We need a hotel delivery robot. Night staff in 100 to 300 room hotels lose hours carrying towels, toiletries and snacks upstairs. Someone loads it and types a room number. It drives there, takes the lift by itself, lets the guest take the order and goes home to charge. It should carry two orders per trip, each locked away from the other guest. An order is up to 10 kg and may be a box 300 x 300 x 150 mm. Plan on 3,000 robots a year at a build cost of about €2,800 each.

It has to turn round on the spot in a 700 mm wide passage and stay under 1.2 m tall, so that people can see over it and a seated guest can use the screen. Two people must be able to lift it, so keep it below 60 kg empty. It should do 0.8 m/s, run 9 hours on a charge, and manage 7 degree ramps and 10 mm lift sills with both orders aboard. It works on dry indoor floors, so IP20 is enough. It shares corridors with children and suitcases. It must notice a touch at the front and stop, carry a proper emergency stop that kills wheels and doors, and stay standing when pushed sideways at 1 m height with a fifth of its own weight.

The charging dock already exists. It charges a 48 V pack through two sprung contacts, 130 and 170 mm above the floor, and the robot may back in up to 30 mm off centre. If the robot dies in a corridor, staff must still be able to get the goods out.

**Design reasoning**

## What the corridor and the ramp ask for

I size for the limits: 60 kg empty plus 20 kg of goods.

- Ramp: 80 × 9.81 × sin 7° = 95.6 N, or 95.6 / 2 × 0.0865 = 4.1 N m on each of two 173 mm wheels.
- Energy: I estimate a mean draw of 60 W. Nine hours take 540 Wh; a 48 V, 12 Ah pack holds 576 Wh.
- Stop: 0.8 m/s in 0.6 s is 1.3 m/s² and takes 0.24 m.

## Layout: two bays, one above the other

| Choice | Option | Verdict |
|---|---|---|
| Bays | side by side | Two 300 mm boxes laid flat, with walls, need about 640 × 340; the diagonal is 725, over 700 |
| | stacked | Chosen: 459 wide |
| Drive axle | at the front castors' place | The tail lies 274 + 168 = 442 from the axle, so it sweeps over 880 |
| | in the middle | Chosen: sweeps about 595 |
| Tyre load | sprung slides | The spring's force doesn't grow with the goods, and it unloads the castors that steady a tall body |
| | rocker with castor | Chosen: no spring, no slide |
| Doors | plain hinged leaf | Swings its full width at the guest, with a hinge on the outside |
| | cranked leaf | Chosen: moves out and sideways |

## Six wheels that all stay down

Each side has a rocker with the front castor 98 mm ahead of its pivot and the drive wheel 70 mm behind. The tyre therefore takes 98/168 = 58% of the pivot's load, empty or full, give or take 5 points as the castor's 20 mm trail swings round. The rear castors are screwed to the base plate.

At the foot of a 7° ramp the front castors rise 168 × tan 7° = 21 mm, and the tyre must hang 21 × 181/349 = 11 mm below the castors' line. The rocker allows 12.5.

The rocker is 5 mm S355, because the castor stands beside its cheek and twists it. I estimate 190 MPa when it hits a 10 mm sill at full speed, still to be tested.

## Axes: what is needed and what is there

| Axis | Needs | Has |
|---|---|---|
| Drive wheel | 4.1 N m on the ramp; about 9 briefly on a sill | direct-drive hub servo, 6 N m rated, 18 peak; 6 N m brake |
| Door crank | about 0.13 N m for a 1 kg leaf on a 7° floor | 1.4 N m rated through a worm and 36:24 gears |
| Latch bolt | 2 N if a buffer presses 10 N at friction 0.2 | 3 N rated, 8 peak |

Each hub has its own sealed bearings, and its axle is clamped in an aluminium carrier on the rocker. The door shafts run in plastic bushes.

## Leaves that clear the mouth

Each leaf wraps round a front corner and hangs on two arms, one under and one over the bay's liner. The pin is 108 mm from the shaft. A follower link sets the leaf's angle. In 87° the upper leaf's pin goes from 116 to 263 mm from the middle while the leaf turns by about 34°, which clears the mouth. At 40°/s that takes 2.2 s.

The peak of 2.8 N m gives 2.8 / 0.108 = 26 N at the pin. A tolerance ring in the gear slips at 3.5 N m, so a knocked leaf spares the worm. Each leaf has a latch that stays locked without power. Two pull knobs behind the rear cover draw the bolts through Bowden cables, and 3.5 / 0.108 = 32 N then pulls a leaf open.

The shelf sinks under the upper order, so the band on it has 4 mm to the leaves below and 1.5 mm to those above.

## Materials and processes at 3,000 a year

The cost aim decides the split. Tools are paid for only where shape or count needs them; the structure is cut from sheet, bar and stock profile, with no tools of its own.

| Pieces | Material | Process | What it asks |
|---|---|---|---|
| Shells, leaves, liners, skirt | ABS | injection moulding | draft, thin ribs; cross holes drilled in jigs, not cored by slides |
| Base plate | S235, 3 mm | laser, bend, zinc | a well between the wheels for the battery |
| Deck, floor, shelf, roof | 5052-H32, 3 to 6 mm | laser, tapped; roof bent | threads in the plate save most nuts |
| Uprights | 6063-T6 | sawn profile | slot nuts |
| Pedestals, wheel carriers | 6061-T6 | sawn bar, drilled or milled | plain blocks |
| Rockers, door shafts | S355 | laser and bend; turned | weldable |
| Door arms (24,000), links (12,000) | S355, S235 | stamped | flat, 4 mm |
| Gears, hubs, pinions (12,000 each) | sintered steel | pressed powder | flatted bores come free |
| Bumper | EPDM | moulded | free apron with a striker rib |

The two skirt halves are alike and share one tool.

Bought: hub servos with driver, castors, door motors, latches, battery, computers, scanner, cameras, sonars, display with touch glass, stop button.

## Wiring past the scanner

The laser scanner looks out through a slot between base and lower bay. The wiring trunk therefore rises only at the rear, behind the liners, in the scanner's blind sector. Battery and wheel driver use single 2.5 mm² wires. The sonars' leads part at an M12 plug and the bumper switch's at an M8 plug, so base cover and bumper are wired as they go on. The bumper is bonded over both skirt halves and must be cut loose before these come off.

The stop button has two contacts, each with its own relay. Either relay cuts wheels and doors, and the brakes close.

## Building and servicing it

Base plate, rockers and wheels come first, then the deck with its boards, which are plugged in while they lie open. Cargo floor, lower bay, shelf, upper bay and roof are stacked on top. Shells, head, rear covers, skirt and bumper follow, and the battery goes in last, from below. A wheel drops out after two cap screws, once its two leads are unplugged inside.

## Check against the brief

- Turning in 700 mm: met, about 595. The wider stance that the sideways push asks for stretches the oval by 2 × 65 in width, which makes about 660; to be checked on the new outline.
- Under 1.2 m: met, 1,081 mm. The screen's middle is 1,025 mm up, tilted 21° to the front; whether a seated guest can read and reach it has to be tried.
- Taking the lift: not shown. Wi-Fi and 4G are aboard, but the link to the lift's control has to be worked out.
- Under 60 kg: met; specified at 48 kg, and my sum of the pieces is nearer 53. To be weighed. The wider body, the touch facing and any larger battery must add less than 7 kg together, which has to be worked out.
- Two locked orders of 10 kg: met in layout. I estimate up to 2.2 mm of shelf sag at the door pins, to be tested.
- 300 × 300 × 150 box: met with the divider out. The upper bay is 335 wide at its back and leaves about 165 of height between the divider's ribs where the box ends, 100 ahead of the back wall.
- 0.8 m/s: met, 530°/s on a 173 mm wheel.
- 9 hours: to be tested. A new pack gives 9.6 if 60 W holds, with little in hand for ageing: below 540 / 576 = 94% of its new capacity it misses, so a larger pack or a lower draw has to be worked out.
- 7° ramp: met in torque, 4.1 of 6 N m. A laden stop from full speed downhill would lift the rear castors, so the controller halves the speed there. Whether that keeps them down has to be worked out from the measured centre of mass.
- 10 mm sill: to be tested. I estimate 210 N of thrust at a grip of 0.58.
- Sideways push of a fifth of the weight: missed. The flat tread ends 185 + 23 − 8 = 200 mm from the middle, which alone would give 20%. But the free rocker keeps 42% of its load on the castor, which its 20 mm trail can swing in to 98, so it bears at 0.58 × 200 + 0.42 × 98 = 157 mm. With the mass slightly ahead of the axle and the rear castors also at 98, the robot tips about 142 mm out, at 14%. Wheels and castors must stand at least 65 mm further out on each side. That makes 142 + 65 = 207 mm, little over the 200 needed, so a tilt test must confirm it.
- Touch at the front: missed above the bumper. The bumper senses it after 0.5 mm of free travel, but ends 100 mm above the floor; a touch higher up is not felt. From full speed the robot still runs 0.24 m, so scanner and sonars must slow it first. Contact force to be tested. Base cover, leaves, pod and the hood's brow need a pressure-sensitive facing that stops the wheels as the bumper does; its leads over the door arms and its price have to be worked out. Scanner and sonars sit below the leaves and can miss what hangs higher, so there the depth cameras must slow the robot, which is to be tested too.
- Emergency stop: met in the circuit; the wheels stop in 0.6 s and power is cut after 0.8 s. The timing is to be tested.
- Dock: met; 100 mm strips at 130 and 170 mm reach 50 to each side, for 30 off centre.
- Goods out without power: to be tested. Four cover screws come first, and the flush leaves have no handle, only narrow gaps to pull them by. A finger recess would open a hole into the locked bay, so each robot is to come with a hook of 1.5 mm spring wire, kept with the key for the cover screws. Its 10 mm toe goes in upright through the 2.5 mm gap between the leaves, is turned behind one of them and pulls on the rib there, 5 mm from the middle. The 32 N pull bends the wire with 32 × 5 = 160 N mm, or about 480 MPa, which spring wire bears.
- IP20: to be tested, above all at the wheel openings.
- €2,800: not costed; pieces, tools and assembly have to be priced at 3,000 a year. Sheet structure, springless rockers, jig-drilled mouldings and the shared skirt tool serve it.

Changing the battery or a wheel means laying the robot down. That stays open: the buyer must say whether staff can do it or a lifting stand is needed. Tilted back on its free rear castors it would roll away, so two people lift it clear of the floor, empty and with its stop button in, and lay it on its back on a firm foam mat, so that nobody reaches under 53 kg held by hand. For a wheel, its leads are unplugged and the rear cover is put back on first. Ten screw wells in the back lead its 520 N, about 52 N each, into the rear uprights and the base plate. Each new robot gets its battery in the same way.

The model that follows has neither the wider stance nor the touch facing nor the hook yet. All three are due before release.

design.py (build123d, millimetres) builds the pieces and their assembly, and ends with product, the parts list, where each made piece names the folder of its shop programs. Its other words: bodies: what moves as one, the first standing still; joins: how the copies of a body hold; joints: a tree, each at 0 in the pose drawn; stops: copies that meet at the end of a range; loops: pins that close a linkage; couples: gears, screws, belts and cables; rolls: how it runs on the floor; cables: drawn only; order: each copy with the way it comes from, and how far; show: about six seconds of the product at work; along: threaded on before the wire is fixed; carries: the load of its use; yearly: how many are made in a year; spec: the ratings, loads, sizes and flows of such a product; drives: what moves each axis; tools: tool points with their payload. Part 1 of 5:

FILE: design.py
"""Hotel delivery robot: two hub wheels on rockers, four castors, two cargo bays behind four powered leaves.
It faces -x; its left side is -y. Shells and plates have the robot's own origin."""
import math
from collections import namedtuple
from functools import cache
from itertools import accumulate

from build123d import *


# ---------------------------------------------------------------- the skin
LENGTH, WIDTH, HEIGHT = 549, 459, 1081
WALL, FLANK_WALL = 3, 3.3
SEAM = 0.6
DRAFT = math.tan(math.radians(1))
RIB_DRAFT = math.tan(math.radians(0.55))
SIDES, HAND = (-1, 1), {-1: "left", 1: "right"}
# Sections of the body: front x and z, rear x and z, half width, fullness of the front and of the rear.
SKIN = [(-260, 20, 265, 20, 222, 3.3, 3.3), (-265, 95, 269, 95, 226, 3.3, 3.3), (-269, 175, 272, 175, 228.5, 3.3, 3.3),
        (-270, 260, 274, 260, 229.5, 3.3, 3.3), (-267, 365, 274, 365, 229.5, 3.3, 3.3), (-259, 480, 273, 480, 228.5, 3.3, 3.3),
        (-248, 600, 270, 600, 226.5, 3.35, 3.3), (-236, 720, 265, 725, 223, 3.4, 3.3), (-225, 810, 256, 830, 218, 3.4, 3.2),
        (-216, 866, 236, 910, 214, 3.4, 3), (-207, 903, 200, 974, 209, 3.45, 2.8), (-196, 931, 163, 1020, 203, 3.55, 2.7),
        (-183, 955, 135, 1052, 195, 3.75, 2.8), (-172, 971, 113, 1071, 184, 4.1, 3), (-164, 980, 94, 1079, 171, 4.5, 3.2)]
FULLNESS = 3.3
RING_POINTS = 20
TOP_RUN, TOP_RISE = SKIN[-1][2] - SKIN[-1][0], SKIN[-1][3] - SKIN[-1][1]
SCREEN_TILT = math.degrees(math.atan2(TOP_RISE, TOP_RUN))
SCREEN = Pos(SKIN[-1][0], 0, SKIN[-1][1]) * Rot(0, -SCREEN_TILT, 0) * Pos(127, 0, 0)
GLASS_L, GLASS_W, GLASS_T, GLASS_SEAT, GLASS_CORNER, BEZEL_T = 244, 324, 1.1, 1.5, 62, 1
DISPLAY_L, DISPLAY_W, PICTURE_L, PICTURE_W = 166, 216, 147.5, 196.6  # a 9.7 inch 4:3 panel, all of whose active area shows
DIMPLE_X, DIMPLE_L, DIMPLE_W = 136, 14, 44
TOUCH_T, TAIL_GAP, TAIL_AT, TAIL_SLOT = 0.7, 0.8, (DISPLAY_L / 2 + 3.5, -30), (6, 24)  # the glass's touch sensor; its flat tail passes between bezel and display
# Front edge of the side shells (x, z), from the scanner slot up and back along the hood.
EDGE = [(-112, 240), (-107, 420), (-101, 600), (-94, 765), (-93, 820), (-98, 856), (-111, 886), (-123, 915), (-127, 940),
        (-122, 957), (-106, 972), (-54, 998), (8, 1024), (70, 1048), (200, 1096)]
BEVEL_W, DOOR_INSET = 20, 4
SHELL_Z, SLOT_Z0, SLOT_Z1, SLOT_END, SLOT_CORNER = 70, 222, 252, 46, 4
EDGE_BEVEL, CORNER_R = (5, 2.2), 8  # round the slot and on top of the lower leaves: width and depth; corners over the slot
BASE_SEAM_X = EDGE[0][0]  # the base cover parts from the side shells under the leaves' edge
REAR_SEAM_Y, REAR_SEAM_Z = 100, 295
BAND_Z0, BAND_Z1, BAND_INSET, BAND_DATUM = 587, 608.5, 6, -243
LEAF_Z = {"lower": (254, 583), "upper": (610, 937.5)}  # the band has more room below than above, because it sinks with the laden shelf
LEAF_GAP, BROW_Z, HOOD_DEPTH = 2.5, 942, 47
# Shoulder recess, seen from the side at RECESS_Y: its tip, its knee, and the slopes of ceiling and shoulder.
RECESS_Y, RECESS_TIP, RECESS_KNEE = 205, (-84, 958), (20, 845)
RECESS_TIP_R, RECESS_KNEE_R, RECESS_SWEEP = 26, 70, 0.6
CEILING_SLOPE, SHOULDER_SLOPE = 0.43, 0.03
NECK = [(820, 252, 130), (1100, 104, 164)]  # z, rear x, half width
NECK_BLEND, RIM_BLEND = 12, 4
NOTCH = [(22, 226), (48, 192), (142, 191), (172, 226)]  # camera notch in the base cover (y, z)
NOTCH_AT, NOTCH_TURN = (-247, 65, 207), 12
WINDOW_W, WINDOW_H = 38, 12
SONAR_Y, SONAR_Z, SONAR_D, SONAR_X = (95, 119), 165, 14, (-263.5, -258)
SKIRT_Z, BUMPER_Z, BUMPER_STEP = 30, 101, (-176, -136)
SKIRT_PLAN, BUMPER_PLAN = (-260, 260, 220), (-278, 255, WIDTH / 2)  # front, rear and half width; the bumper leads the base cover by 8
BUMPER_ROWS = [(5, 6), (30, 1.5), (36, 0), (76, 0), (88, 4.5), (98, 6.5), (126, 26)]  # z, and how far its face lies back there
# Sections of the sensor pod from its middle outward: y, x and z of the nose, top, bottom.
POD = [(0, -218, 946, 964, 915), (7, -217.5, 946, 964, 915), (14, -216, 946, 963, 915), (21, -216, 946, 963, 915), (28, -219, 947, 965, 915),
       (35, -222, 947, 967, 915), (42, -223, 947, 968, 915), (49, -222, 947, 968, 916), (55, -219, 947, 967, 919), (60, -214, 947, 965, 922),
       (65, -207, 946, 962, 926), (69, -199, 945, 959, 929), (72, -192, 944, 956, 932), (76, -185, 943, 952, 935)]
POD_Z, POD_BACK, POD_WALL, POD_CHIN_Z, POD_EAR_Y, POD_EAR_Z = 950, -156, 2, POD[0][4], 83, 944
POD_FOCUS = 1500  # the sections run together this far ahead, which drafts the ends
CONSOLE_X, CONSOLE_Z, CONSOLE_W, CONSOLE_H = 170, 930, 128, 62
CONSOLE = {"stop": (0, 0, 22.3), "power": (-43, 0, 16.2), "release": (43, 11, 16.2), "port": (43, -14, 12.2)}  # y, z, hole
PAD_X, STRIP_Z, STRIP_L, STRIP_W, STRIP_T, STRIP_SCREW_Y = 266, (130, 170), 100, 14, 6, 40
SWITCH_Z, SWITCH_HOLE, TERMINAL_Y, TERMINAL_HOLE = 222, 20.2, -25, 7.5

# ---------------------------------------------------------------- chassis
BASE_T, WELL_Z, WELL_X, BASE_Z = 3, 36, 86, 105
DECK_Z, DECK_T = 194, 3
FLOOR_Z, FLOOR_T, SHELF_Z, SHELF_T = 255, 6, 595, 4
ROOF_Z, ROOF_REAR_Z, ROOF_T, ROOF_STEP = 915, 828, 3, (-53, 25)
BASE_TOP, DECK_TOP, FLOOR_TOP, SHELF_TOP = BASE_Z + BASE_T, DECK_Z + DECK_T, FLOOR_Z + FLOOR_T, SHELF_Z + SHELF_T
WELL_TOP, ROOF_TOP, ROOF_REAR_TOP = WELL_Z + BASE_T, ROOF_Z + ROOF_T, ROOF_REAR_Z + ROOF_T
# Plans of the plates: front, rear, half width, corner radius.
BASE_PLAN, DECK_PLAN, FLOOR_PLAN, SHELF_PLAN = (-255, 258, 216, 150), (-235.5, 235.5, 218, 112), (-258, 264, 219, 155), (-236, 262, 217.5, 155)
ROOF_OUTLINE = [(-153, 150), (-110, 192), (38, 192), (38, 205), (70, 205), (200, 150), (244, 88), (244, 62), (205, 55)]
PROFILE, PROFILE_SLOT, PROFILE_LIP, PROFILE_DEPTH, PROFILE_BORE, PROFILE_THREAD = 20, 6.2, 1.8, 6.1, 4.2, 16  # 20 series, slot 6
SIDE_UPRIGHT, REAR_UPRIGHT = (52, 193), (232, 75)
UPRIGHT_L, UPRIGHT_BACK = ROOF_REAR_Z - FLOOR_TOP, REAR_UPRIGHT[0] + PROFILE / 2
ANGLE_LEG, ANGLE_T, ANGLE_W, ANGLE_HOLE = 25, 5, 18, 15
POST_D, POST_THREAD, POST_L, SHORT_POST_L = 16, 20, DECK_Z - BASE_TOP, FLOOR_Z - DECK_TOP
TAB_W, TAB_T, TAB_NOSE, TAB_SEAT, TAB_HOLE = 18, 2.5, 9, 6.5, 4.5
SEMS_D, SEMS_T = 12, 1  # the captive washer of a screw that bears on a tab: 13 MPa at 1 N m
GUSSET_T, GUSSET_L, GUSSET_H = 1.8, 25, 40
SIDE_TABS, ROOF_TAB = [(-103, 198), (110, 198)], (86, 118)
REAR_TAB_Z, REAR_TAB_W, REAR_TAB_T = (465, 665), 26, 1.8  # long, so thin and wide: their draft brings the root to the wall's thickness
COVER_TABS, BAND_TABS = [(-240, 60), (-168, 186)], [(-220, 60), (-186, 160)]
WEB_T, WEB_H, FLANK_WEB_Z, FLANK_WEB_END = 1.8, 8, {"lower": (345, 425, 505), "upper": (700, 780)}, 200  # stiffening ribs
TONGUE_L, TONGUE_T, TONGUE_PLAY, REAR_TONGUE_Z, BASE_TONGUE_Z = 6, 1.1, 0.2, (112, 820), (112, 190)  # lips behind the seams
SKIRT_END_LUG, SKIRT_SIDE_LUG, LUG_GUSSET = (243, 22), (134, 190), (7, 6, 36)  # a side lug's gussets: beside its screw, inward of it, and their reach
RIBBON_Z, RIBBON_W, RIBBON_T, RIBBON_END, BUMPER_LEAD, BUMPER_NOTCH = 52, 18, 3, -142, (-50, 82), 14
APRON_T, APRON_TOP, STRIKER_H, STRIKER_GAP = 4, 88, 6, 0.5  # the bumper hangs free below APRON_TOP; a rib on its back strikes the ribbon
BEAM_T, BEAM_TOP, BEAM_NOSE, BEAM_HORN = 3, BASE_Z - SHORT_POST_L, (-257, 35), (-250.5, 100)  # its edge lies 1 behind the skirt, just under the striker
BEAM_POST, BEAM_SCREW, BEAM_WINDOW, DRIVER_HOLE = (-222, 42), (25, 60), (-185, 90, 50), SEMS_D + 2  # x, y; y, z; x, length, width
REAR_SCREW_Z, REAR_COVER_SCREW_Z = (325, 560, 780), (BASE_TOP + ANGLE_HOLE, 277)
LIDAR_D, WEDGE_X = 60, -72
CLEARANCE = {3: 3.4, 3.5: 3.9, 4: 4.5, 5: 5.5, 6: 6.6}  # ISO 273 medium
PITCH = {3: 0.5, 4: 0.7, 5: 0.8, 6: 1.0}  # ISO 261 coarse
CLINCH, CLINCH_SHANK = {3: (4.2, 6.3, 1.5), 4: (5.4, 7.9, 2), 5: (6.4, 8.7, 2)}, 0.9  # self-clinching nuts: hole, body, height
LEAD_IN = 0.5

# ---------------------------------------------------------------- running gear
WHEEL_D, WHEEL_W, TRACK, AXLE_D, AXLE_FLATS, AXLE_END_Y = 173, 46, 370, 16, 14, 120
AXLE_Z, WHEEL_ROOM = WHEEL_D / 2, (-95, 102)  # a tyre's reach along x, with clearance
CASTOR_X, CASTOR_Y, CASTOR_D, CASTOR_W, CASTOR_TRAIL, CASTOR_PLATE, CASTOR_HOLES, CASTOR_T = (-168, 181), 118, 75, 25, 20, 60, 46, 2.5
# On each side a rocker joins drive wheel and front castor; the rear castors are fixed. All six wheels stay down, and each takes its share of the payload.
# The pivot is high, so that braking takes little load off the rear castors and thrust presses the tyre down.
PIVOT_X, PIVOT_Z, NOSE_UP, NOSE_DOWN = -70, 160, 6, 9.5  # the tyre goes 12.5 under the castors' plane and 20 over it; a 7 degree ramp takes 11
ROCKER_Y, ROCKER_T, ROCKER_BEND_R, ROCKER_CROWN_R, ROCKER_THROAT_R, AXLE_NOTCH = 152, 5, 8, 30, 12, 20  # the cheek's inner face
SEAT_FRONT, SEAT_REAR, SEAT_TOP = CASTOR_X[0] - CASTOR_PLATE / 2, CASTOR_X[0] + CASTOR_PLATE / 2, BASE_Z + 3 * ROCKER_T
# Corners of the cheek: x, z and radius. It is deep over the seat, where the castor twists it.
CHEEK = [(SEAT_REAR, 134, ROCKER_THROAT_R), (-84, 132, ROCKER_CROWN_R), (-40, 84, ROCKER_T), (40, 84, ROCKER_T), (40, 108, ROCKER_T),
         (PIVOT_X, 182, ROCKER_CROWN_R), (CASTOR_X[0], 176, ROCKER_CROWN_R), (SEAT_FRONT, 140, ROCKER_T)]
SEAT_ROOM, CASTOR_SWING, CASTOR_SHIFT = (10, 13, 3), 62, 13  # before, behind and beside a castor's seat; the room that the castor turns in, and its way forward
PIVOT_D, PIVOT_HEAD, PIVOT_PLAY, PIVOT_WASHER = 11.95, (16, 3), 0.2, (18, 6.4, 1.6)  # ISO 7093 M6
PEDESTAL_L, PEDESTAL_W, PEDESTAL_H, PEDESTAL_SCREW_Y = 20, 35, DECK_Z - WELL_TOP, 9.5
CARRIER_L, CARRIER_W, CARRIER_H, CARRIER_SLOT, CARRIER_THREAD, CARRIER_SCREW_X = 76, 28, 28, AXLE_D + 0.1, 17, 30
CAP_L, CAP_T, CAP_SCREW_X, CAP_GAP = 44, 10, 14, 0.5  # the gap leaves the screws' whole force on the axle's flats
CAP_Z, CARRIER_Y = AXLE_Z - AXLE_FLATS / 2, ROCKER_Y - CARRIER_W / 2
CARRIER_Z, SLOT_DEPTH = CAP_Z + CAP_GAP + CARRIER_H / 2, AXLE_FLATS - CAP_GAP
BUSH_FLANGE, PIVOT_BUSH, DOOR_BUSH = 1, (12, 14, 12, 20), (6, 8, 4, 12)  # ISO 3547: bore, seat, length, flange
BUSH_PRESS = 0.08  # as sold, over a seat reamed H7
PEDESTAL_Y, PIVOT_L = ROCKER_Y - BUSH_FLANGE - PEDESTAL_W / 2, ROCKER_T + PEDESTAL_W + 2 * BUSH_FLANGE + PIVOT_PLAY
ROCKER_BUFFER, BUFFER_POSTS = (20, 15, 18), [(CASTOR_X[0], CASTOR_Y), (2, CARRIER_Y)]  # diameter, height and stud; over the castor's seat and over the carrier

# ---------------------------------------------------------------- door gear
# Pivots of an upper leaf (x, distance from the middle); the lower leaves' are the same, moved by LEVEL_SHIFT.
CRANK_AT, KNEE_AT, ARM_PIN_AT, LINK_PIN_AT, LINK_POST_AT = (-85, 182), (-82, 139), (-170, 116), (-154, 26), (-63, 130)
LEVEL_SHIFT = {"lower": (-22, 5), "upper": (0, 0)}
LEVEL_WAY = {"lower": -1, "upper": 1}  # the gear hangs under the shelf or stands on it
DOORS = [(level, side) for level in LEVEL_WAY for side in SIDES]
DOOR_SWING = 87
ARM_T, ARM_W, ARM_RISE, ARM_END_GAP = 4, 18, 13, 4.5  # the leaf's pins pass floor and roof by 2.2
ARM_Z = {"lower": (FLOOR_TOP + ARM_END_GAP, SHELF_Z - ARM_RISE - ARM_T), "upper": (SHELF_TOP + ARM_RISE, ROOF_Z - ARM_END_GAP - ARM_T)}
LINK_L = math.dist(LINK_POST_AT, LINK_PIN_AT)
HINGE_T, HINGE_PLAY, HINGE_LAP, HINGE_RIM, LEDGE_T = 3, 0.4, 5, 11, 1.6  # a leaf's two hinge plates are screwed to ledges, whose roots stay under 0.6 of its wall
LEDGE_WAY = {"lower": (-1, 1), "upper": (-1, -1)}  # the bottom and the top ledge lie under their plate or over it
LEDGE_SCREWS = {"lower": ([(-256, 24), (-252, 90), (-235, 145), (-188, 190)], [(-236, 24), (-233, 90), (-216, 145), (-174, 187)]),
                "upper": ([(-232, 20), (-229, 85), (-214, 140), (-173, 185)], [(-192, 42), (-189, 88), (-175, 140), (-146, 174)])}  # x, distance from the middle
SHAFT_D, SEAT_D, SEAT_FLAT, JOURNAL_D, JOURNAL_L, END_PLAY = 10, 8, 3, 5.95, 5.6, 0.3
THRUST_WASHER = (12, 6.4, 1.6)  # ISO 7089 M6: each shaft stands on one, and has as much end play at its top
SHOULDER_RISE = BUSH_FLANGE + THRUST_WASHER[2]
ARM_KNEE_R, ARM_SEAT = 6, (SEAT_D + 0.1, SEAT_FLAT + 0.05)
GEAR_SEAT_L, IDLE_SEAT_L = ARM_RISE + ARM_T - SHOULDER_RISE, ARM_END_GAP + ARM_T - SHOULDER_RISE
MODULE, GEAR_TEETH, PINION_TEETH, BACKLASH, FACE_W, GEAR_L, GEAR_HUB, PINION_RISE = 1, 36, 24, 0.25, 8, ARM_RISE - SHOULDER_RISE, 16, 2
SLIP_BORE, SLIP_D = 12, 14  # the ring in the gear slips at 3.5 N m, just over the drive's peak: it spares the worm when an open leaf is knocked
PRESS, GLUE_GAP = 0.04, 0.05  # hub and pinion are keyed by their flats and bonded
MOTOR_BEARING, GEAR_CENTRES = 27, MODULE * (GEAR_TEETH + PINION_TEETH) / 2
MOTOR_AT = (CRANK_AT[0] + GEAR_CENTRES * math.cos(math.radians(MOTOR_BEARING)), CRANK_AT[1] + GEAR_CENTRES * math.sin(math.radians(MOTOR_BEARING)))
MOTOR_SHAFT, MOTOR_FLAT, MOTOR_HOLES, MOTOR_TAIL, MOTOR_H = 6, 2.5, [(x, y) for x in (-8, 25) for y in (-9, 9)], 72, 25
MOUNT_H, MOUNT_T, MOUNT_W, MOUNT_L, MOUNT_FOOT, MOUNT_FOOT_T, MOUNT_PEG = 15.5, 2.5, 32, 78, (86, 6), 2, (17, 4)
PIN_HOLE, PIN_HEAD, PIN_HEAD_H = 5.9, 10, 1.5
CLIP_GROOVE, CLIP_T, CLIP_SLOT, CLIP_LAND = 5, 0.7, 0.75, 1.3  # DIN 6799 size 5
PIN_GRIP = HINGE_T + HINGE_PLAY + BUSH_FLANGE + ARM_T + END_PLAY
LINK_POST_D, LINK_POST_H, LINK_POST_THREAD = 12, ARM_RISE - BUSH_FLANGE, 7.5
LINK_POST_GRIP = ARM_RISE + ARM_T + END_PLAY
SENSOR_SCREW_X, SENSOR_TAIL, SENSOR_FOOT, SENSOR_H, MAGNET_D, MAGNET_T = 13, 20, 4, 9.5, 6, 2
GUARD_R, GUARD_WALL, GUARD_H, GUARD_MOUTH, GUARD_EAR, GUARD_SCREW_X, GUARD_PEG, GUARD_GATE = 20.5, 2, 11, 31, (8, 2.5), -27, (-35, 4), (7.5, 5)
# A latch holds each leaf at the end that has no link. Its x runs from the catch back along the bolt, its y the way the leaf shuts.
LATCH_AT, LATCH_BEARING, LATCH_H, LATCH_HOLES, LATCH_PLAY = (-120, 34), 50, 12, [(10, 11), (40, 11)], 0.3
LATCH_OUTLINE = [(3, -11), (47, -11), (47, 15), (-21, 15), (-21, -11), (-18, -11), (-15, -5), (-15, 8), (3, 8)]
BOLT_W, BOLT_H, BOLT_L, BOLT_BITE, BOLT_THROW = 8, 10, 26, 5, 7
KEEPER_L, KEEPER_W, KEEPER_T, KEEPER_NOSE, KEEPER_HOLES = 72, 14, 3, 6, [(-7, -40), (-7, -58)]
# Behind the rear cover a knob for each bay draws its two bolts through Bowden cables, without power; the leaves are then pulled open against their gears' slip rings.
RELEASE_AT, RELEASE_RISE, RELEASE_THREAD, RELEASE_TAIL, BOWDEN_D = (UPRIGHT_BACK - PROFILE, 51), 13, 10, 26, 3
RELEASE_L, RELEASE_W, RELEASE_H, RELEASE_T, RELEASE_HOLES = 32, 24, 23, 1.5, [(-25, 0), (-12, 0)]

# ---------------------------------------------------------------- bays and head
LINER_WALL, LINER_DRAFT, LINER_BACK, LINER_CORNER, LINER_EDGE = 3.2, math.tan(math.radians(0.6)), REAR_UPRIGHT[0] - PROFILE / 2, 40, 14
LINER = {"lower": (282.5, 570, 180), "upper": (632, 897, 175)}  # bottom, top and half width at LINER_DATUM
LINER_DATUM, LINER_STEP = -170, [(-56, 896), (11, 823)]
LINER_MOUTH = {"lower": [(265, -257, 216), (580, -236, 213)], "upper": [(615, -233, 212), (810, -211, 203), (905, -193, 191)]}  # z, front, half width
LINER_SCREW_Z, LAMP_AT = {"lower": (320, 520), "upper": (665, 785)}, {"lower": (115, 520), "upper": (115, 780)}
LINER_PADS = [(-205, 0), (-100, 0), (-40, -100), (-40, 100)]  # the first bears the liner's lip
RUBBER_D, RUBBER_BORE = 19, 11.6
PAD_L = {"lower": 23, "upper": 34.5}
BUFFER_Y, BUFFER_L, BUFFER_NOSE, BUFFER_GRIP, BUFFER_LEG = 22, 24, 6, 8, 1.2
DIVIDER_T, DIVIDER_PLAY, DIVIDER_LIFT, DIVIDER_CORNER, GROOVE_L, GROOVE_H = 3, 0.3, 7, 27, 150, 20
LIP_H, LIP_W, LIP_SETBACK, LIP_LINE, LIP_FORK, LIP_STOP = 5, 8, 14, [(3, 80), (29, 154)], (36, 20), 8  # the line is its middle, from the front outward
CHANNEL_L, CHANNEL_H, CHANNEL_T, CHANNEL_SETBACK = 56, 14, 1.2, 30
# Bay walls: a web along the side upright, and a jamb that turns out to the shell behind the door shaft.
BAY_WALL_T, JAMB_SETBACK, JAMB_LAP, GEAR_ROOM, MOTOR_ROOM, LEAD_NOTCH = 1.5, 12.5, 4, {"lower": 25, "upper": 127}, 45, (105, 129, 27)  # lengths from the door shaft, heights from the shelf
JAMB_X = {level: CRANK_AT[0] + shift[0] + JAMB_SETBACK for level, shift in LEVEL_SHIFT.items()}
JAMB_Y, JAMB_SCREW_Z, JAMB_MITRE = {"lower": 212, "upper": 207}, {"lower": (300, 525), "upper": (670, 835)}, (5, 55)
JAMB_Z = {"lower": (FLOOR_TOP, SHELF_Z - MOTOR_ROOM), "upper": (SHELF_TOP + MOTOR_ROOM, ROOF_Z)}
BAY_WALL_Y, BAY_WALL_END, WALL_SCREW_Z = SIDE_UPRIGHT[1] - PROFILE / 2, SIDE_UPRIGHT[0] + PROFILE / 2, {"lower": (285, 545), "upper": (625, 805)}
TENON_W, TENON_L, TENON_HOLE, TENON_X = 5.6, 2.8, 6, -65.5
HEAD_T, HEAD_DEPTH, HEAD_LEG_X, HEAD_LEG_W, HEAD_PLATE = 1.5, 14, 62, 184, (160, 324)
HOOD_BOSS, DISPLAY_SCREW, HEAD_STUD, STUD_SHOULDER = (60, 154), (68, 80), (-143, 45), 4
BRACE_W, BRACE_SCREW_Z, BRACE_PAD, DISPLAY_THREAD = 20, 843, (7, 10), 8  # a brace's pad, from its screw to its end and to its bend
NECK_WAY_Z, FAN_WAY_Z, LEG_WINDOW, TIE_X, TIE_HOLE = 850, 977, (60, 18), 183, 6.3
CAMERA_TILT, CAMERA_AT, CAMERA_LEAD = 40, (-188, 945), (48, 946)
COMPUTER_Z, FAN_Z, FAN_T, SPEAKER_AT, ANTENNA_AT = 915, 1012, 10, (62, 990), (78, 885)
CONSOLE_CROWN, CONSOLE_FOOT, CONSOLE_FOOT_SCREW_Y = (24, 68), (58, 40), 71  # the console's bracket at its crown and at its feet: half width and height
CONSOLE_SCREW_Z, STOP_WINDOW, PILLAR_L, PILLAR_STUD, PILLAR_Z = 26, 34, 60, 8, 1025  # two pillars on the head frame hold the rear shell's top

# ---------------------------------------------------------------- electrics
BATTERY, BATTERY_PAD, BATTERY_PAD_T, HOLDER_T, HOLDER_W = (140, 180, 86), (60, 160, 5), 6, 2, 140
BATTERY_TOP, BATTERY_PLAY, BATTERY_SOCKET = WELL_Z + BATTERY[2], 1, (57, -50)
DOCK_PLUG, DOCK_DEPTH, DOCK_H, DOCK_EAR, DOCK_FLOAT, DOCK_HOLES = (12, 24), 10, 9, 4.5, 1, [(0, -19), (0, 19)]  # the pack is pushed up onto a blind-mate plug, whose screws end within their nuts
BATTERY_STOP_Z, BATTERY_STOP_L, BATTERY_STOP_H, BATTERY_STOP_T = 68, 80, 20, 14.2
HOLDER_TOP = BATTERY_TOP + BATTERY_PAD_T * 2 / 3 + HOLDER_T  # the pad is squeezed by a third
HATCH_T, HATCH_LAP, HATCH_SCREW_X, HOLDER_SCREW_X, HOLDER_SCREW_Y = 3, 8, 22, 45, 106
NAVIGATOR_X, DRIVER_X, CONVERTER_Y, EAR_T = -150, 148, 44, 3
NAVIGATOR, DRIVER, CONVERTER = (104, 130, 42), (97, 136, 28), (60, 74, 26)
BOX_EARS, CONVERTER_EARS = [(x, y) for x in (-32, 32) for y in (-76, 76)], [(-38, 0), (38, 0)]
BOARD_T, BOARD_CORNER, BOARD_MARGIN, STANDOFF_L = 1.6, 3, 5, 8
POWER_BOARD, CONTROL_BOARD, DOOR_BOARD = (130, 140), (84, 76), (80, 90)
# Sockets on each board, from its middle.
POWER_SOCKETS = {"battery": (8, -58), "driver": (-14, -58), "brake -1": (-36, -58), "converter 24": (-36, -46), "pack": (-58, -46), "lower doors": (-36, -34), "stop": (-36, -22),
                 "control": (-58, 8), "brake 1": (-36, 58), "converter 12": (-12, 58), "navigator": (12, 58), "head": (32, 32), "upper doors": (32, 44), "charge": (58, -44), "switch": (58, 46)}
CONTROL_SOCKETS = {"power": (34, 0), "driver": (20, -30), "navigator": (3, -30), "bumper": (-12, -30), "sonars": (-35, -7)}
DOOR_SOCKETS = {"trunk": (30, 0), "lamp": (32, 24), "motor -1": (0, -37), "motor 1": (0, 37),
                "latch -1": (17, -37), "latch 1": (17, 37), "open -1": (-32, -8), "open 1": (-32, 8)}
DECK_GROMMET, TRUNK_GROMMET = (30, 24, DECK_T), (20, 15, SHELF_T)  # hole, bore, sheet
DECK_WAYS = {"front": (-178, 0), "left": (145, -92), "right": (145, 92), "control": (20, -78)}
TRUNK_X, TRUNK_Y = 238, 26
WIRE_D, WIRE_ARCH_Z, POLE_PITCH = 3.5, 248, {"battery": 7.2, "driver": 5}  # single 2.5 mm2 silicone wires, which turn above the solder cups of the XT60 and XT30 plugs
# The leads of base cover and bumper part from the chassis at round connectors, M12 to IEC 61076-2-101 and M8 to IEC 61076-2-104.
Coupling = namedtuple("Coupling", "pins thread depth flange flange_h tail tail_pitch tail_l flats plug_l grams")
COUPLINGS = {"Sonar": Coupling(8, 12, 9, 20, 4, 16, 1.5, 15, 19, 46.5, 22), "Bumper": Coupling(3, 8, 7, 13, 3, 10, 0.75, 12, 12, 36.5, 6)}
SONAR_SOCKET, BUMPER_SOCKET, SOCKET_NUT_H = (-220, 22), (-212, 0), 3


# ================================================================ where every copy sits
OVER, BACK, FRONT = Rot(180, 0, 0), Rot(0, 90, 0), Rot(0, -90, 0)  # a piece's z points down, to the rear, to the front
STANDING, ACROSS = Rot(-90, 0, 0), Rot(0, 0, 90)  # its z points to the right; its x does
BAY_WALLS = [f"{level.title()} {HAND[side]} wall" for level, side in DOORS]
HINGE_PLATES = {(level, end): f"{level.title()} {name} hinge plate" for level in LEVEL_WAY for end, name in enumerate(("bottom", "top"))}


def both(points):
    """Each (x, y) on the left and on the right."""
    return [(x, side * y) for x, y in points for side in SIDES]


def on(points, z, turn=Rot()):
    return [Pos(x, y, z) * turn for x, y in points]


def within(places, local):
    return [place * spot for place in places for spot in local]


def outward(x, y, z):
    """A place on the left and on the right, with z pointing out of the robot."""
    return [Pos(x, side * y, z) * Rot(-90 * side, 0, 0) for side in SIDES]


def corners(x, y):
    return both([(-x, y), (x, y)])


def board_holes(size):
    return corners(size[0] / 2 - BOARD_MARGIN, size[1] / 2 - BOARD_MARGIN) + [(0, 0)] * (size == POWER_BOARD)


def pivot(at, level, side):
    return at[0] + LEVEL_SHIFT[level][0], side * (at[1] + LEVEL_SHIFT[level][1])


def at_shelf(at, rise, angle=0.0, doors=DOORS):
    """A place in each door's gear, rise away from the shelf, with z pointing away from it."""
    return [Pos(*pivot(at, level, side), SHELF_TOP + rise if level == "upper" else SHELF_Z - rise) * Rot(0, 0, side * angle) * (Rot() if level == "upper" else OVER)
            for level, side in doors]


def hinge_heights(level):
    """The middle of a leaf's bottom and top hinge plate: both lie between the arms."""
    low, high = ARM_Z[level]
    clear = BUSH_FLANGE + HINGE_PLAY + HINGE_T / 2
    return low + ARM_T + clear, high - clear


def leaf_pins(level, side=-1):
    """Each pin of a leaf: x, y, the middle of its hinge plate, and the way to its head."""
    bottom, top = hinge_heights(level)
    link = (bottom, 1) if level == "upper" else (top, -1)
    return [(*pivot(ARM_PIN_AT, level, side), bottom, 1), (*pivot(ARM_PIN_AT, level, side), top, -1), (*pivot(LINK_PIN_AT, level, side), *link)]


def liner_lips(level):
    """The middle of a liner's bottom and top front edge (x, z)."""
    (bottom, top, _), mouth, lips = LINER[level], LINER_MOUTH[level], []
    for z, way, ((z0, x0, _), (z1, x1, _)) in ((bottom, 1, mouth[:2]), (top, -1, mouth[-2:])):
        x = x0 + (x1 - x0) * (z + way * LINER_WALL / 2 - z0) / (z1 - z0)
        lips.append((x, z + way * (LINER_WALL / 2 + LINER_DRAFT * (x - LINER_DATUM))))
    return lips


def in_liner(level, setback, way):
    """A place on the middle of a liner's floor (way 1) or ceiling (-1), setback from its edge."""
    x, z = liner_lips(level)[way < 0]
    return Pos(x, 0, z + way * LINER_WALL / 2) * (Rot() if way > 0 else OVER) * Rot(0, -math.degrees(math.atan(LINER_DRAFT)), 0) * Pos(setback, 0, 0)


def latch_turn(side):
    return Rot(0, 0, side * LATCH_BEARING) * (OVER if side > 0 else Rot())


def ledge_stations(level, end):
    """The screws along a leaf's ledge: x, distance from the middle, and how far plate and ledge lap to either side along x."""
    line = LEDGE_SCREWS[level][end]
    return [(x, y, HINGE_LAP * math.dist(a, b) / (b[1] - a[1])) for (x, y), a, b in zip(line, line[:1] + line, line[1:] + line[-1:])]


def ledge_screws(level, side):
    return [Pos(x, side * y, z) * (Rot() if way > 0 else OVER) * Pos(0, 0, HINGE_T / 2 + LEDGE_T - RIB_DRAFT * (lap - 2))
            for end, (z, way) in enumerate(zip(hinge_heights(level), LEDGE_WAY[level])) for x, y, lap in ledge_stations(level, end)]


def keeper_place(level, side):
    """The middle of a keeper, which lies on the outer face of the leaf's far hinge plate."""
    way = LEVEL_WAY[level]
    return Pos(*pivot(LATCH_AT, level, side), hinge_heights(level)[way > 0] + way * (HINGE_T + KEEPER_T) / 2) * latch_turn(side)


def from_liner(place, level, side, grip):
    """The head of a screw that goes into a latch or keeper from the liner's side."""
    return place * (OVER if side != LEVEL_WAY[level] else Rot()) * Pos(0, 0, grip)


def keeper_screws(level, side):
    return [from_liner(hole, level, side, KEEPER_T / 2 + HINGE_T) for hole in within([keeper_place(level, side)], on(KEEPER_HOLES, 0))]


def notch_plane(side):
    """The back wall of a camera notch; its z points out."""
    turn = math.radians(NOTCH_TURN)
    return Plane((NOTCH_AT[0], side * NOTCH_AT[1], NOTCH_AT[2]), x_dir=(-side * math.sin(turn), -math.cos(turn), 0), z_dir=(-math.cos(turn), side * math.sin(turn), 0))


def on_rear_uprights(x, heights, turn):
    return [Pos(x, side * REAR_UPRIGHT[1], z) * turn for z in heights for side in SIDES]


POSTS, SHORT_POSTS = corners(112, 170) + corners(219, 105), [(-45, 0), *both([(88, 178), (200, 132)])]
UPRIGHTS, TRAY_WELLS = both([SIDE_UPRIGHT, REAR_UPRIGHT]), both([(-92, 150), (-18, 135)])
KNEE_OPEN = tuple(Vector(CRANK_AT) + (Vector(KNEE_AT) - Vector(CRANK_AT)).rotate(Axis.Z, -DOOR_SWING))[:2]
LINK_ANGLE = math.degrees(math.atan2(LINK_PIN_AT[1] - LINK_POST_AT[1], LINK_PIN_AT[0] - LINK_POST_AT[0]))
HUBS = outward(0, TRACK / 2, AXLE_Z)
CASTORS = on(both([(x, CASTOR_Y) for x in CASTOR_X]), BASE_Z)
CASTOR_SCREWS = on(corners(CASTOR_HOLES / 2, CASTOR_HOLES / 2), -CASTOR_T, OVER)
PEDESTAL_HOLES = both([(PIVOT_X, PEDESTAL_Y + hand * PEDESTAL_SCREW_Y) for hand in SIDES])
PIVOTS = outward(PIVOT_X, ROCKER_Y + ROCKER_T, PIVOT_Z)
PIN_SEATS = [Pos(x, y, z) * (Rot() if way > 0 else OVER) for door in DOORS for x, y, z, way in leaf_pins(*door)]
GEARS, MOUNTS, MOTORS = at_shelf(CRANK_AT, ARM_RISE - GEAR_L, MOTOR_BEARING), at_shelf(MOTOR_AT, 0), at_shelf(MOTOR_AT, MOUNT_H)
PINION_ANGLE = MOTOR_BEARING + 180 / PINION_TEETH
SENSORS, GUARDS = at_shelf(KNEE_OPEN, 0, -90), at_shelf(CRANK_AT, 0, MOTOR_BEARING)
LATCHES = [Pos(*pivot(LATCH_AT, level, side), ROOF_Z - LATCH_H / 2 if level == "upper" else FLOOR_TOP + LATCH_H / 2) * latch_turn(side) for level, side in DOORS]
WALL_SCREWS = [Pos(SIDE_UPRIGHT[0], side * (BAY_WALL_Y - BAY_WALL_T), z) * Rot(90 * side, 0, 0) * Rot(0, 0, 90) for level, side in DOORS for z in WALL_SCREW_Z[level]]
RELEASES, RELEASE_SEAT = on(both([RELEASE_AT]), FLOOR_TOP), Pos(0, 0, RELEASE_RISE) * BACK  # the upper bay's, then the lower bay's
KNOBS = within(RELEASES, [RELEASE_SEAT])
COVER_ANGLES = on_rear_uprights(UPRIGHT_BACK, [BASE_TOP], BACK * Rot(0, 0, 180))  # two more shelf angles, on the base plate, hold the rear cover's foot
DOCK = Pos(*BATTERY_SOCKET, HOLDER_TOP)
ANGLES = (on(both([(SIDE_UPRIGHT[0] + PROFILE / 2, SIDE_UPRIGHT[1])]), SHELF_Z)
          + [Pos(REAR_UPRIGHT[0], side * (REAR_UPRIGHT[1] + PROFILE / 2), SHELF_Z) * Rot(0, 0, 90 * side) for side in SIDES])
POWER_AT, CONTROL_AT = Pos(163, 0, DECK_TOP + STANDOFF_L), Pos(28, 0, DECK_TOP + STANDOFF_L)
DOOR_BOARD_AT = {"lower": Pos(118, 0, SHELF_Z - STANDOFF_L) * OVER, "upper": Pos(130, 0, SHELF_TOP + STANDOFF_L)}
BOARD_HOLES = (within([POWER_AT], on(board_holes(POWER_BOARD), 0)) + within([CONTROL_AT], on(board_holes(CONTROL_BOARD), 0))
               + within(DOOR_BOARD_AT.values(), on(board_holes(DOOR_BOARD), 0)))
BASE_CAMERAS = [Pos(NOTCH_AT[0], side * NOTCH_AT[1], DECK_TOP) * Rot(0, 0, -side * NOTCH_TURN) for side in SIDES]
BASE_CAMERA_HOLES, LIDAR_HOLES, POD_CAMERA_HOLES = both([(23, 18)]), corners(28, 28), both([(0, 24)])
COMPUTER_HOLES, FAN_HOLES, SPEAKER_HOLES = corners(35, 45), [(-16, -16), (16, 16)], [(-31, 0), (31, 0)]
POD_CAMERA = Pos(CAMERA_AT[0], 0, CAMERA_AT[1]) * Rot(0, -90 - CAMERA_TILT, 0)
LEG_FRONT, LEG_BACK = HEAD_LEG_X - HEAD_T / 2, HEAD_LEG_X + HEAD_T / 2
PILLAR_END = LEG_BACK + PILLAR_L
SPEAKERS = [Pos(LEG_BACK, side * SPEAKER_AT[0], SPEAKER_AT[1]) * BACK for side in SIDES]
ANTENNAS = [Pos(LEG_BACK, side * ANTENNA_AT[0], ANTENNA_AT[1]) * BACK for side in SIDES]
PANEL = {name: Pos(CONSOLE_X, y, CONSOLE_Z + z) * BACK for name, (y, z, _) in CONSOLE.items()}
LAMPS = [Pos(LINER_BACK - LINER_WALL, *LAMP_AT[level]) * FRONT for level in LINER]
LINER_HEIGHTS = LINER_SCREW_Z["lower"] + LINER_SCREW_Z["upper"]
SOCKETS = {"Sonar": Pos(*SONAR_SOCKET, DECK_Z) * OVER, "Bumper": Pos(*BUMPER_SOCKET, BASE_Z) * OVER}
TERMINALS, LUG_T = [Pos(PAD_X, TERMINAL_Y, z) * FRONT for z in STRIP_Z], 0.8  # each lug is clamped metal to metal, clear of the cover

AT = {
    "Lower divider": [Pos(0, DIVIDER_T / 2, 0) * Rot(90, 0, 0)], "Upper divider": [Pos(0, DIVIDER_T / 2, 0) * Rot(90, 0, 0)],
    "Bay lip": [in_liner(level, LIP_SETBACK, 1) for level in LINER], "Divider guide": [in_liner(level, CHANNEL_SETBACK, -1) for level in LINER],
    "Castor plate": CASTORS, "Castor fork": CASTORS, "Castor wheel": CASTORS,
    "Front castor screw": within(CASTORS[:2], CASTOR_SCREWS), "Castor screw": within(CASTORS[2:], CASTOR_SCREWS),
    "Post": on(POSTS, BASE_TOP), "Post screw": on(POSTS, BASE_Z, OVER), "Deck screw": on(POSTS, DECK_TOP),
    "Short post": on(SHORT_POSTS, DECK_TOP) + on(both(BUFFER_POSTS), DECK_Z, OVER) + on(both([BEAM_POST]), BASE_Z, OVER),
    "Short post screw": on(SHORT_POSTS, DECK_Z, OVER), "Floor screw": on(SHORT_POSTS, FLOOR_TOP),
    "Pedestal": on(both([(PIVOT_X, PEDESTAL_Y)]), WELL_TOP), "Pedestal screw": on(PEDESTAL_HOLES, WELL_Z, OVER) + on(PEDESTAL_HOLES, DECK_TOP),
    "Left rocker": [ACROSS], "Right rocker": [ACROSS], "Pivot pin": PIVOTS,
    "Pivot bush": within(outward(PIVOT_X, PEDESTAL_Y, PIVOT_Z), [end * Pos(0, 0, PEDESTAL_W / 2) for end in (Rot(), OVER)]),
    "Pivot washer": within(PIVOTS, [OVER * Pos(0, 0, PIVOT_L)]), "Pivot screw": within(PIVOTS, [OVER * Pos(0, 0, PIVOT_L + PIVOT_WASHER[2])]),
    "Rocker buffer": on(both(BUFFER_POSTS), DECK_Z - SHORT_POST_L, OVER), "Buffer post screw": on(both(BUFFER_POSTS), DECK_TOP),
    "Beam post screw": on(both([BEAM_POST]), BEAM_TOP - BEAM_T, OVER) + on(both([BEAM_POST]), BASE_TOP),
    "Beam screw": on(both([(-WELL_X - BASE_T / 2 - BEAM_T, BEAM_SCREW[0])]), BEAM_SCREW[1], FRONT),
    "Wheel carrier": [Pos(0, side * CARRIER_Y, CARRIER_Z) * Rot(0, 0, 90 - 90 * side) for side in SIDES], "Axle cap": on(both([(0, CARRIER_Y)]), CAP_Z, OVER),
    "Carrier screw": within(outward(0, ROCKER_Y + ROCKER_T, CARRIER_Z), [Pos(x * CARRIER_SCREW_X, 0) for x in (-1, 1)]),
    "Cap screw": on([(x * CAP_SCREW_X, side * CARRIER_Y) for side in SIDES for x in (-1, 1)], CAP_Z - CAP_T, OVER),
    "Hub stator": HUBS, "Hub brake": HUBS, "Hub rotor": HUBS, "Tyre": HUBS,
    "Battery": [Pos(0, 0, WELL_Z)], "Battery pad": [Pos(0, 0, HOLDER_TOP - HOLDER_T) * OVER], "Battery holder": [ACROSS],
    "Battery plug": [DOCK], "Battery plug screw": within([DOCK], on(DOCK_HOLES, DOCK_EAR)),
    "Battery stop": [Rot(0, 0, turn) * Pos(WELL_X - BASE_T / 2, 0, BATTERY_STOP_Z) for turn in (0, 180)],
    "Holder screw": on(corners(HOLDER_SCREW_X, HOLDER_SCREW_Y), WELL_Z, OVER),
    "Battery hatch": [Pos(0, 0, WELL_Z) * OVER], "Hatch screw": on(corners(HATCH_SCREW_X, HOLDER_SCREW_Y), WELL_Z - HATCH_T, OVER),
    "Converter 24 V": [Pos(0, -CONVERTER_Y, HOLDER_TOP)], "Converter 12 V": [Pos(0, CONVERTER_Y, HOLDER_TOP)],
    "Converter screw": within(on(both([(0, CONVERTER_Y)]), HOLDER_TOP), on(CONVERTER_EARS, EAR_T + 1)),
    "Navigation computer": [Pos(NAVIGATOR_X, 0, BASE_TOP)], "Wheel driver": [Pos(DRIVER_X, 0, BASE_TOP)],
    "Case screw": within(on([(NAVIGATOR_X, 0), (DRIVER_X, 0)], BASE_TOP), on(BOX_EARS, EAR_T)),
    "Head grommet": [Pos(POD_BACK, *CAMERA_LEAD) * BACK], "Deck grommet": on(DECK_WAYS.values(), DECK_Z),
    "Floor grommet": on(both([(TRUNK_X, TRUNK_Y)]), FLOOR_Z), "Shelf grommet": on(both([(TRUNK_X, TRUNK_Y)]), SHELF_Z),
    "Neck grommet": [Pos(LEG_FRONT, 0, z) * BACK for z in (NECK_WAY_Z, FAN_WAY_Z)], "Trunk tie": [Pos(TIE_X, 0, ROOF_REAR_Z)],
    "Laser scanner": [Pos(BASE_SEAM_X, 0, DECK_TOP)], "Scanner screw": within([Pos(BASE_SEAM_X, 0, DECK_Z)], on(LIDAR_HOLES, 0, OVER)),
    "Base camera": BASE_CAMERAS, "Base camera screw": within(BASE_CAMERAS, on(BASE_CAMERA_HOLES, -DECK_T, OVER)),
    "Tray screw": on(TRAY_WELLS, DECK_TOP + WALL), "Sill screw": on(both([(-205, 75), (-40, 160)]), SLOT_Z1, OVER),
    "Power board": [POWER_AT], "Control board": [CONTROL_AT], "Door board": list(DOOR_BOARD_AT.values()),
    "Standoff": within(BOARD_HOLES, [Pos(0, 0, -STANDOFF_L)]), "Board screw": within(BOARD_HOLES, [Pos(0, 0, BOARD_T)]),
    "Upright": on(UPRIGHTS, FLOOR_TOP), "Upright screw": on(UPRIGHTS, FLOOR_Z, OVER), "Roof screw": on(UPRIGHTS, ROOF_REAR_TOP),
    "Shelf angle": ANGLES + COVER_ANGLES, "Angle screw": within(ANGLES, [Pos(ANGLE_T, 0, -ANGLE_HOLE) * BACK]), "Shelf screw": within(ANGLES, [Pos(ANGLE_HOLE, 0, SHELF_T)]),
    "Slot nut": (within(ANGLES, [Pos(-PROFILE_LIP, 0, -ANGLE_HOLE) * BACK]) + on_rear_uprights(LINER_BACK + PROFILE_LIP, LINER_HEIGHTS, FRONT)
                 + on_rear_uprights(UPRIGHT_BACK - PROFILE_LIP, (REAR_COVER_SCREW_Z[1], *REAR_SCREW_Z, *REAR_TAB_Z), BACK) + within(WALL_SCREWS, [Pos(0, 0, -BAY_WALL_T - PROFILE_LIP)])),
    **dict.fromkeys(BAY_WALLS, [STANDING]), "Wall screw": WALL_SCREWS, "Cover angle screw": within(COVER_ANGLES, [Pos(ANGLE_T, 0, -ANGLE_HOLE) * BACK]),
    "Liner screw": on_rear_uprights(LINER_BACK - LINER_WALL, LINER_HEIGHTS, FRONT),
    "Lower liner pad": on(LINER_PADS, FLOOR_TOP), "Upper liner pad": on(LINER_PADS, SHELF_TOP),
    "Door buffer": [Pos(x, side * BUFFER_Y, z) for level in LINER for x, z in liner_lips(level) for side in SIDES],
    "Bay lamp": LAMPS, "Lamp nut": within(LAMPS, [Pos(0, 0, -LINER_WALL) * OVER]),
    "Lower door shaft": at_shelf(CRANK_AT, SHOULDER_RISE - JOURNAL_L, MOTOR_BEARING, DOORS[:2]),
    "Upper door shaft": at_shelf(CRANK_AT, SHOULDER_RISE - JOURNAL_L, MOTOR_BEARING, DOORS[2:]),
    "Door arm": [Pos(*pivot(CRANK_AT, level, side), z) * (Rot() if side > 0 else Pos(0, 0, ARM_T) * OVER) for level, side in DOORS for z in ARM_Z[level]],
    "Door gear": GEARS, "Gear hub": within(GEARS, [Pos(0, 0, GEAR_L) * OVER]), "Tolerance ring": GEARS, "Door pinion": at_shelf(MOTOR_AT, PINION_RISE, PINION_ANGLE),
    "Follower link": at_shelf(LINK_POST_AT, ARM_RISE, LINK_ANGLE), "Link post": at_shelf(LINK_POST_AT, 0),
    "Link post screw": within(at_shelf(LINK_POST_AT, -SHELF_T), [OVER]), "Link bush": within(at_shelf(LINK_POST_AT, ARM_RISE), [OVER]),
    "Link clip": at_shelf(LINK_POST_AT, LINK_POST_GRIP, 180),
    "Leaf pin": within(PIN_SEATS, [Pos(0, 0, HINGE_T / 2 + 0.05)]), "Pin clip": within(PIN_SEATS, [Pos(0, 0, HINGE_T / 2 + 0.05 - PIN_GRIP - CLIP_T) * Rot(0, 0, 180)]),
    "Pin bush": within(PIN_SEATS, [Pos(0, 0, -HINGE_T / 2 - HINGE_PLAY - BUSH_FLANGE)]),
    "Shaft bush": at_shelf(CRANK_AT, 0) + [Pos(*pivot(CRANK_AT, *door), FLOOR_TOP) for door in DOORS[:2]] + [Pos(*pivot(CRANK_AT, *door), ROOF_Z) * OVER for door in DOORS[2:]],
    "Motor mount": MOUNTS, "Mount screw": within(MOUNTS, on(both([MOUNT_FOOT]), MOUNT_FOOT_T)),
    "Door motor": MOTORS, "Door motor shaft": at_shelf(MOTOR_AT, MOUNT_H, PINION_ANGLE), "Motor screw": within(MOTORS, on(MOTOR_HOLES, -MOUNT_T, OVER)),
    "End sensor": SENSORS, "Sensor screw": within(SENSORS, [Pos(SENSOR_SCREW_X, 0, SENSOR_FOOT)]),
    "Door magnet": at_shelf(KNEE_AT, ARM_RISE - MAGNET_T), "Gear guard": GUARDS, "Guard screw": within(GUARDS, [Pos(GUARD_SCREW_X, 0, GUARD_EAR[1])]),

    "Thrust washer": [Pos(*pivot(CRANK_AT, level, side), (SHELF_TOP if level == "upper" else FLOOR_TOP) + BUSH_FLANGE) for level, side in DOORS],
    "Latch": LATCHES, "Latch bolt": LATCHES, "Latch screw": [from_liner(place * Pos(hole), *door, LATCH_H / 2) for place, door in zip(LATCHES, DOORS) for hole in LATCH_HOLES],
    "Keeper": [keeper_place(*door) for door in DOORS], "Keeper screw": [place for door in DOORS for place in keeper_screws(*door)],
    "Release bracket": RELEASES, "Release bracket screw": within(RELEASES, on(RELEASE_HOLES, RELEASE_T)),
    "Release sleeve": KNOBS, "Release knob": KNOBS, "Release nut": within(KNOBS, [Pos(0, 0, -RELEASE_T) * OVER]),
    **{name: [Pos(0, 0, hinge_heights(level)[end]) * turn for turn in (Rot(), OVER)] for (level, end), name in HINGE_PLATES.items()},
    "Ledge screw": [place for door in DOORS for place in ledge_screws(*door)],
    "Band screw": on(both(BAND_TABS), SHELF_TOP + TAB_T),
    "Shell foot screw": on(both(SIDE_TABS + COVER_TABS), BASE_Z - TAB_T, OVER), "Shell top screw": on(both([ROOF_TAB]), ROOF_REAR_TOP + TAB_T),
    "Shell rear screw": on_rear_uprights(UPRIGHT_BACK + REAR_TAB_T, REAR_TAB_Z, BACK),
    "Jamb screw": [Pos(JAMB_X[level] - TAB_T, side * (JAMB_Y[level] - TAB_NOSE), z) * FRONT for level, side in DOORS for z in JAMB_SCREW_Z[level]],
    "Back screw": on_rear_uprights(UPRIGHT_BACK + WALL, REAR_COVER_SCREW_Z + REAR_SCREW_Z, BACK) + on_rear_uprights(PILLAR_END + WALL, [PILLAR_Z], BACK),
    "Head pillar": on_rear_uprights(LEG_BACK, [PILLAR_Z], BACK), "Pillar nut": on_rear_uprights(LEG_FRONT, [PILLAR_Z], FRONT),
    "Console bracket": [Pos(0, 0, CONSOLE_Z) * STANDING], "Console bracket screw": on(both([(LEG_BACK + HEAD_T, CONSOLE_FOOT_SCREW_Y)]), CONSOLE_Z, BACK),
    "Console screw": [Pos(CONSOLE_X, 0, CONSOLE_Z + way * CONSOLE_SCREW_Z) * BACK for way in (-1, 1)],
    "Skirt": [Rot(0, 0, 0), Rot(0, 0, 180)], "Skirt screw": on(corners(*SKIRT_END_LUG) + corners(*SKIRT_SIDE_LUG), BASE_Z - WALL, OVER),
    "Sonar": [Pos(x, side * y, SONAR_Z) * FRONT for side in SIDES for x, y in zip(SONAR_X, SONAR_Y)],
    **{f"{name} socket": [place] for name, place in SOCKETS.items()}, **{f"{name} plug": [place * Pos(0, 0, COUPLINGS[name].flange_h)] for name, place in SOCKETS.items()},
    "Sonar socket nut": on([SONAR_SOCKET], DECK_TOP), "Bumper socket nut": on([BUMPER_SOCKET], BASE_TOP),
    "Charging strip": [Pos(PAD_X, 0, z) * BACK for z in STRIP_Z],
    "Strip screw": [Pos(PAD_X - WALL, side * STRIP_SCREW_Y, z) * FRONT for z in STRIP_Z for side in SIDES],
    "Terminal post": TERMINALS, "Ring terminal": within(TERMINALS, [Pos(0, 0, STANDOFF_L) * Rot(0, 0, -90)]), "Terminal screw": within(TERMINALS, [Pos(0, 0, STANDOFF_L + LUG_T)]),
    "Main switch": [Pos(PAD_X, 0, SWITCH_Z) * BACK],
    "Stop button": [PANEL["stop"]], "Stop button head": [PANEL["stop"]], "Stop button nut": [PANEL["stop"] * Pos(0, 0, -WALL) * OVER],
    "Push button": [PANEL["power"], PANEL["release"]], "Button nut": within([PANEL["power"], PANEL["release"]], [Pos(0, 0, -WALL) * OVER]),
    "Service port": [PANEL["port"]], "Port nut": [PANEL["port"] * Pos(0, 0, -WALL) * OVER],
    "Hood": [SCREEN], "Screen bezel": [SCREEN * Pos(0, 0, -GLASS_SEAT)], "Display": [SCREEN * Pos(0, 0, -HEAD_DEPTH)],
    "Cover glass": [SCREEN * Pos(0, 0, BEZEL_T - GLASS_SEAT)],
    "Hood screw": within([SCREEN], on(corners(*HOOD_BOSS), -HEAD_DEPTH - HEAD_T, OVER)),
    "Display screw": within([SCREEN], on(corners(*DISPLAY_SCREW)[:2], -HEAD_DEPTH - 2 * HEAD_T, OVER) + on(both([DISPLAY_SCREW]), -HEAD_DEPTH - HEAD_T, OVER)),
    "Head brace": on(both([(0, DISPLAY_SCREW[1])]), 0), "Brace screw": on(both([(LEG_FRONT - HEAD_T, DISPLAY_SCREW[1])]), BRACE_SCREW_Z, FRONT),
    "Pod camera": [POD_CAMERA], "Pod camera screw": within([POD_CAMERA], on(POD_CAMERA_HOLES, -HEAD_T, OVER)),
    "Camera bracket screw": [Pos(POD_BACK + HEAD_T, side * 10, 946) * BACK for side in SIDES],
    "Pod screw": [Pos(POD_BACK - POD_WALL, side * POD_EAR_Y, POD_EAR_Z) * FRONT for side in SIDES],
    "Screen computer": [Pos(LEG_FRONT, 0, COMPUTER_Z) * FRONT], "Computer screw": within([Pos(LEG_BACK, 0, COMPUTER_Z) * BACK], on(COMPUTER_HOLES, 0)),
    "Fan": [Pos(LEG_BACK, 0, FAN_Z) * BACK], "Fan screw": within([Pos(LEG_BACK, 0, FAN_Z) * BACK], on(FAN_HOLES, FAN_T)),
    "Speaker": SPEAKERS, "Speaker screw": within(SPEAKERS, on(SPEAKER_HOLES, EAR_T)),
    "Antenna": ANTENNAS, "Antenna nut": within(ANTENNAS, [Pos(0, 0, -HEAD_T) * OVER]),
    "Head stud": on(both([HEAD_STUD]), ROOF_TOP), "Head rear screw": on(both([(HEAD_LEG_X + 30, 32)]), ROOF_REAR_TOP + HEAD_T),
}
